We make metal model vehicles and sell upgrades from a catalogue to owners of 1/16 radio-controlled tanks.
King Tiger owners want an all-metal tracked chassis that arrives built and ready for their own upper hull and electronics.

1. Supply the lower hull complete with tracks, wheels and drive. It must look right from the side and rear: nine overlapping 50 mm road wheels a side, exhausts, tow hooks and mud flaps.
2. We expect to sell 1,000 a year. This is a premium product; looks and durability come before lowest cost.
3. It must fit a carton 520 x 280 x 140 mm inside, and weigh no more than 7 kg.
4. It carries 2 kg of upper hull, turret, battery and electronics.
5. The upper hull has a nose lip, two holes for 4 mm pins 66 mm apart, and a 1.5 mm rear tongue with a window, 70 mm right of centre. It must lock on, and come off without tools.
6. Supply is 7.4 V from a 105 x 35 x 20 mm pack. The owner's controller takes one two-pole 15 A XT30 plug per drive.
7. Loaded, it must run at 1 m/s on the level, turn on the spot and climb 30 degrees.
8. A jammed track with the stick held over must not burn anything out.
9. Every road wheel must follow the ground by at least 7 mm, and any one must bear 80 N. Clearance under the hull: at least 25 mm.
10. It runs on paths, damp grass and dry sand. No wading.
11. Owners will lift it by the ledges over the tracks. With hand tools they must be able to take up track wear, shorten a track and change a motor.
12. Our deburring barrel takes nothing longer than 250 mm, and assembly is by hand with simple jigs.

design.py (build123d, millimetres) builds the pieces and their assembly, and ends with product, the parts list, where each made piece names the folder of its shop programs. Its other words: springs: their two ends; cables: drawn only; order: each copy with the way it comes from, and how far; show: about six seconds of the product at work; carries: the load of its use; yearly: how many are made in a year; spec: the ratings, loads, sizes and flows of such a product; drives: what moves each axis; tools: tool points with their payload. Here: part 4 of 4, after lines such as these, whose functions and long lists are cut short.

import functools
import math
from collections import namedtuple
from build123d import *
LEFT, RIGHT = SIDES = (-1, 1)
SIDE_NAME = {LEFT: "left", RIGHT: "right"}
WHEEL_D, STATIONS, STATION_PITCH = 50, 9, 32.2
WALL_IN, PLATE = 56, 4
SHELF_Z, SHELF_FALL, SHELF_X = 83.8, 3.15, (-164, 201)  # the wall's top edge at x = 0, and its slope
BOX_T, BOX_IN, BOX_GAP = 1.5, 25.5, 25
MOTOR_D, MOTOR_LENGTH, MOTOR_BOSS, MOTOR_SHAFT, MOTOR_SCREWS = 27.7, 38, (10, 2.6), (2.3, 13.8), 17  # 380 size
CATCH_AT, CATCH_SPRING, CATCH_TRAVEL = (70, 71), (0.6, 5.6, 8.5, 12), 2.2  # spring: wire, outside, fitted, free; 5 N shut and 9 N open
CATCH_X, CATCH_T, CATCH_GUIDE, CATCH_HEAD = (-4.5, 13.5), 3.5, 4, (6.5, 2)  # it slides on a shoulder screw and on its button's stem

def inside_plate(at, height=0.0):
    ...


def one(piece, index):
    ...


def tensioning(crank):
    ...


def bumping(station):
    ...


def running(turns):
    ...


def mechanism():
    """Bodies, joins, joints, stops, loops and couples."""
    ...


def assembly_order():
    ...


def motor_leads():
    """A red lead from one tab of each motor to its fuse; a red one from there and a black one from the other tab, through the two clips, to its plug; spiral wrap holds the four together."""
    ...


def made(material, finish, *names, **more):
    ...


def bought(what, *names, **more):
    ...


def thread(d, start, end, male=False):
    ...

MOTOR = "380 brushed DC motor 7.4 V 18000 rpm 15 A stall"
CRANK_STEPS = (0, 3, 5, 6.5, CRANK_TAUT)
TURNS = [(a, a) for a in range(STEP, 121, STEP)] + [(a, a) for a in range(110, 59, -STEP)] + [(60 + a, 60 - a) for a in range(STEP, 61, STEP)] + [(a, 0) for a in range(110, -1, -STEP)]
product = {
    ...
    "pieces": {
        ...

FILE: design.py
        **made("ABS", "#26272c plastic", "Gear cover"),
        **bought(MOTOR, "Motor", grams=69, material="steel", finish="zinc steel", threads=[thread(2.5, (x, 0, 0), (x, 0, -3.5)) for x in (-MOTOR_SCREWS / 2, MOTOR_SCREWS / 2)]),
        **bought(MOTOR, "Motor shaft", grams=2, material="steel", finish="steel"),
        **bought("ceramic disc capacitor 100 nF 50 V", "Capacitor", grams=0.2, finish="#d9a520 plastic"),
        **bought("manual-reset bimetal fuse, mini blade, SAE J553 type 3, 14 V, 7.5 A hold, 10.1 A trip, opens within 10 s at 15 A", "Motor fuse", grams=3, finish="#7a4a28 plastic"),
        **bought("mini blade fuse holder with screw lug, 20 A", "Fuse holder", grams=3, material="PA6", finish="black plastic"),
        **bought("XT30 plug, 2 poles, 15 A", "Motor plug", grams=1.5, finish="#e0c020 plastic"),
        **bought("nylon P-clip 6.4 mm", "Loom clip", grams=0.5, material="PA6", finish="white plastic"),
        **bought("ball bearing MR84ZZ 4 x 8 x 3", "Wheel bearing inner ring", "Wheel bearing outer ring", material="steel", finish="steel"),
        **bought("flanged ball bearing MF128ZZ 8 x 12 x 3.5", "Shaft bearing inner ring", "Shaft bearing outer ring", material="steel", finish="steel"),
        **bought("round brass spacer M3 x 25, tapped at both ends", "Spacer", material="brass", finish="brass", threads=[thread(3, (0, 0, 0), (0, 0, 8)), thread(3, (0, 0, BOX_GAP), (0, 0, BOX_GAP - 8))]),
        **bought("penny washer 3.2 x 12 x 1", "Sprocket washer", material="steel", finish="zinc steel"),
        **bought("shim ring 8 x 10 x 0.3", "Shaft shim", material="steel", finish="steel"),
        **bought("ORING 6x1", "Cap ring", material="rubber NBR"),
        **bought("ORING 11x1", "Sprocket cap ring", material="rubber NBR"),
        **bought("E-clip for a 1.2 mm groove, 3 x 0.3", "Master clip", material="spring steel", finish="blackened steel", flexible=True),
        **bought("DIN6799 6", "Shaft clip"),
        **bought("DIN6799 4", "Pivot clip"),
        **bought("ISO2338 2x32", "Hinge pin"),
        # Every screw goes in with removable thread locker
        **bought("ISO10642 M2x5", "Leaf screw"),
        **bought("ISO10642 M2x20", "Exhaust screw"),
        **bought("ISO10642 M2.5x10", "Edge screw"),
        **bought("CLINCH M3", "Foot nut", "Holder nut"),
        **bought("ISO10642 M3x6", "Anchor screw"),
        **bought("ISO10642 M3x8", "Foot screw"),
        **bought("ISO10642 M3x10", "Wall screw", "Post screw"),
        **bought("ISO7380 M2.5x4", "Motor screw"),
        **bought("ISO7380 M2.5x6", "Axle screw"),
        **bought("ISO7045 M2.5x6", "Final drive screw"),
        **bought("ISO7380 M3x6", "Spacer screw", "Holder screw"),
        **bought("ISO7380 M3x8", "Sprocket screw", "Clip screw", "Tray screw"),
        **bought("ISO7045 M2.5x6", "Shelf screw", material="stainless steel 304", finish="stainless steel"),  # A2-70
        **bought("ISO7045 M2x8", "Fitting screw", "Button screw"),
        **bought("shoulder screw 4 x 12 with thread M3 x 4", "Catch screw", material="steel", finish="zinc steel", threads=[thread(3, (0, 0, 0), (0, 0, -PLATE), True)]),
        **bought("ISO4762 M3x14", "Pinch screw"),
    },
    **mechanism(),
    # 18000 rpm and 56 mN m at stall through 38.5:1, at 80 % efficiency: 1.37 m/s free, and 61 N a track stalled.
    "drives": [{"joint": f"{SIDE_NAME[side]} sprocket", "by": [one("Motor", i), one("Motor shaft", i)], "rated": 0.3, "peak": 1.72, "speed": 2800, "brake": False} for i, side in enumerate(SIDES)],
    "tools": [{"on": "Floor-1", "at": [0, 0, SHELF_Z], "payload_kg": 2}],
    "carries": [{"on": ["Left shelf-1", "Right shelf-1"], "newtons": 20}, {"on": ["Battery tray-1"], "newtons": 5}],
    # Supply: one 7.4 V rail. The chassis ends at two XT30 plugs; the owner adds the 2S lithium pack with its protection, a main switch,
    # a 15 A fuse for the wiring and a two-channel speed controller that cuts both drives when the radio signal is lost.
    # Left motor: 2.8 A running, 15 A stalled; plug 1, red and black 18 AWG leads. Right motor: the same on plug 2.
    # A 100 nF capacitor lies across each motor's tabs. There are no brakes, encoders, sensors or fans.
    "cables": motor_leads(),
    "springs": [{"copy": "Catch spring-1", "from": ["catch", list(inside_plate(CATCH_AT, CATCH_T).position)], "to": ["hull", list(inside_plate(CATCH_AT, CATCH_T + CATCH_SPRING[2]).position)]}],
    "order": assembly_order(),
    "show": [*map(running, TURNS), *map(tensioning, CRANK_STEPS[1:]), *map(bumping, range(-1, STATIONS + 2)), *map(tensioning, CRANK_STEPS[-2::-1]),
             *({"move": {f"{SIDE_NAME[side]} flap": angle for side in SIDES}, "seconds": 0.5} for angle in (90, 0)), *({"move": {"catch": way}, "seconds": 0.2} for way in (CATCH_TRAVEL, 0))],
    "spec": {"grams": 5600, "volts": 7.4,
             "loads": [{"joint": "left sprocket", "newton_metres": 1.75}, {"on": "Long hub disc-1", "newtons": 80, "way": [0, 0, 1]}]},  # a stalled motor, and the whole weight on one wheel
}
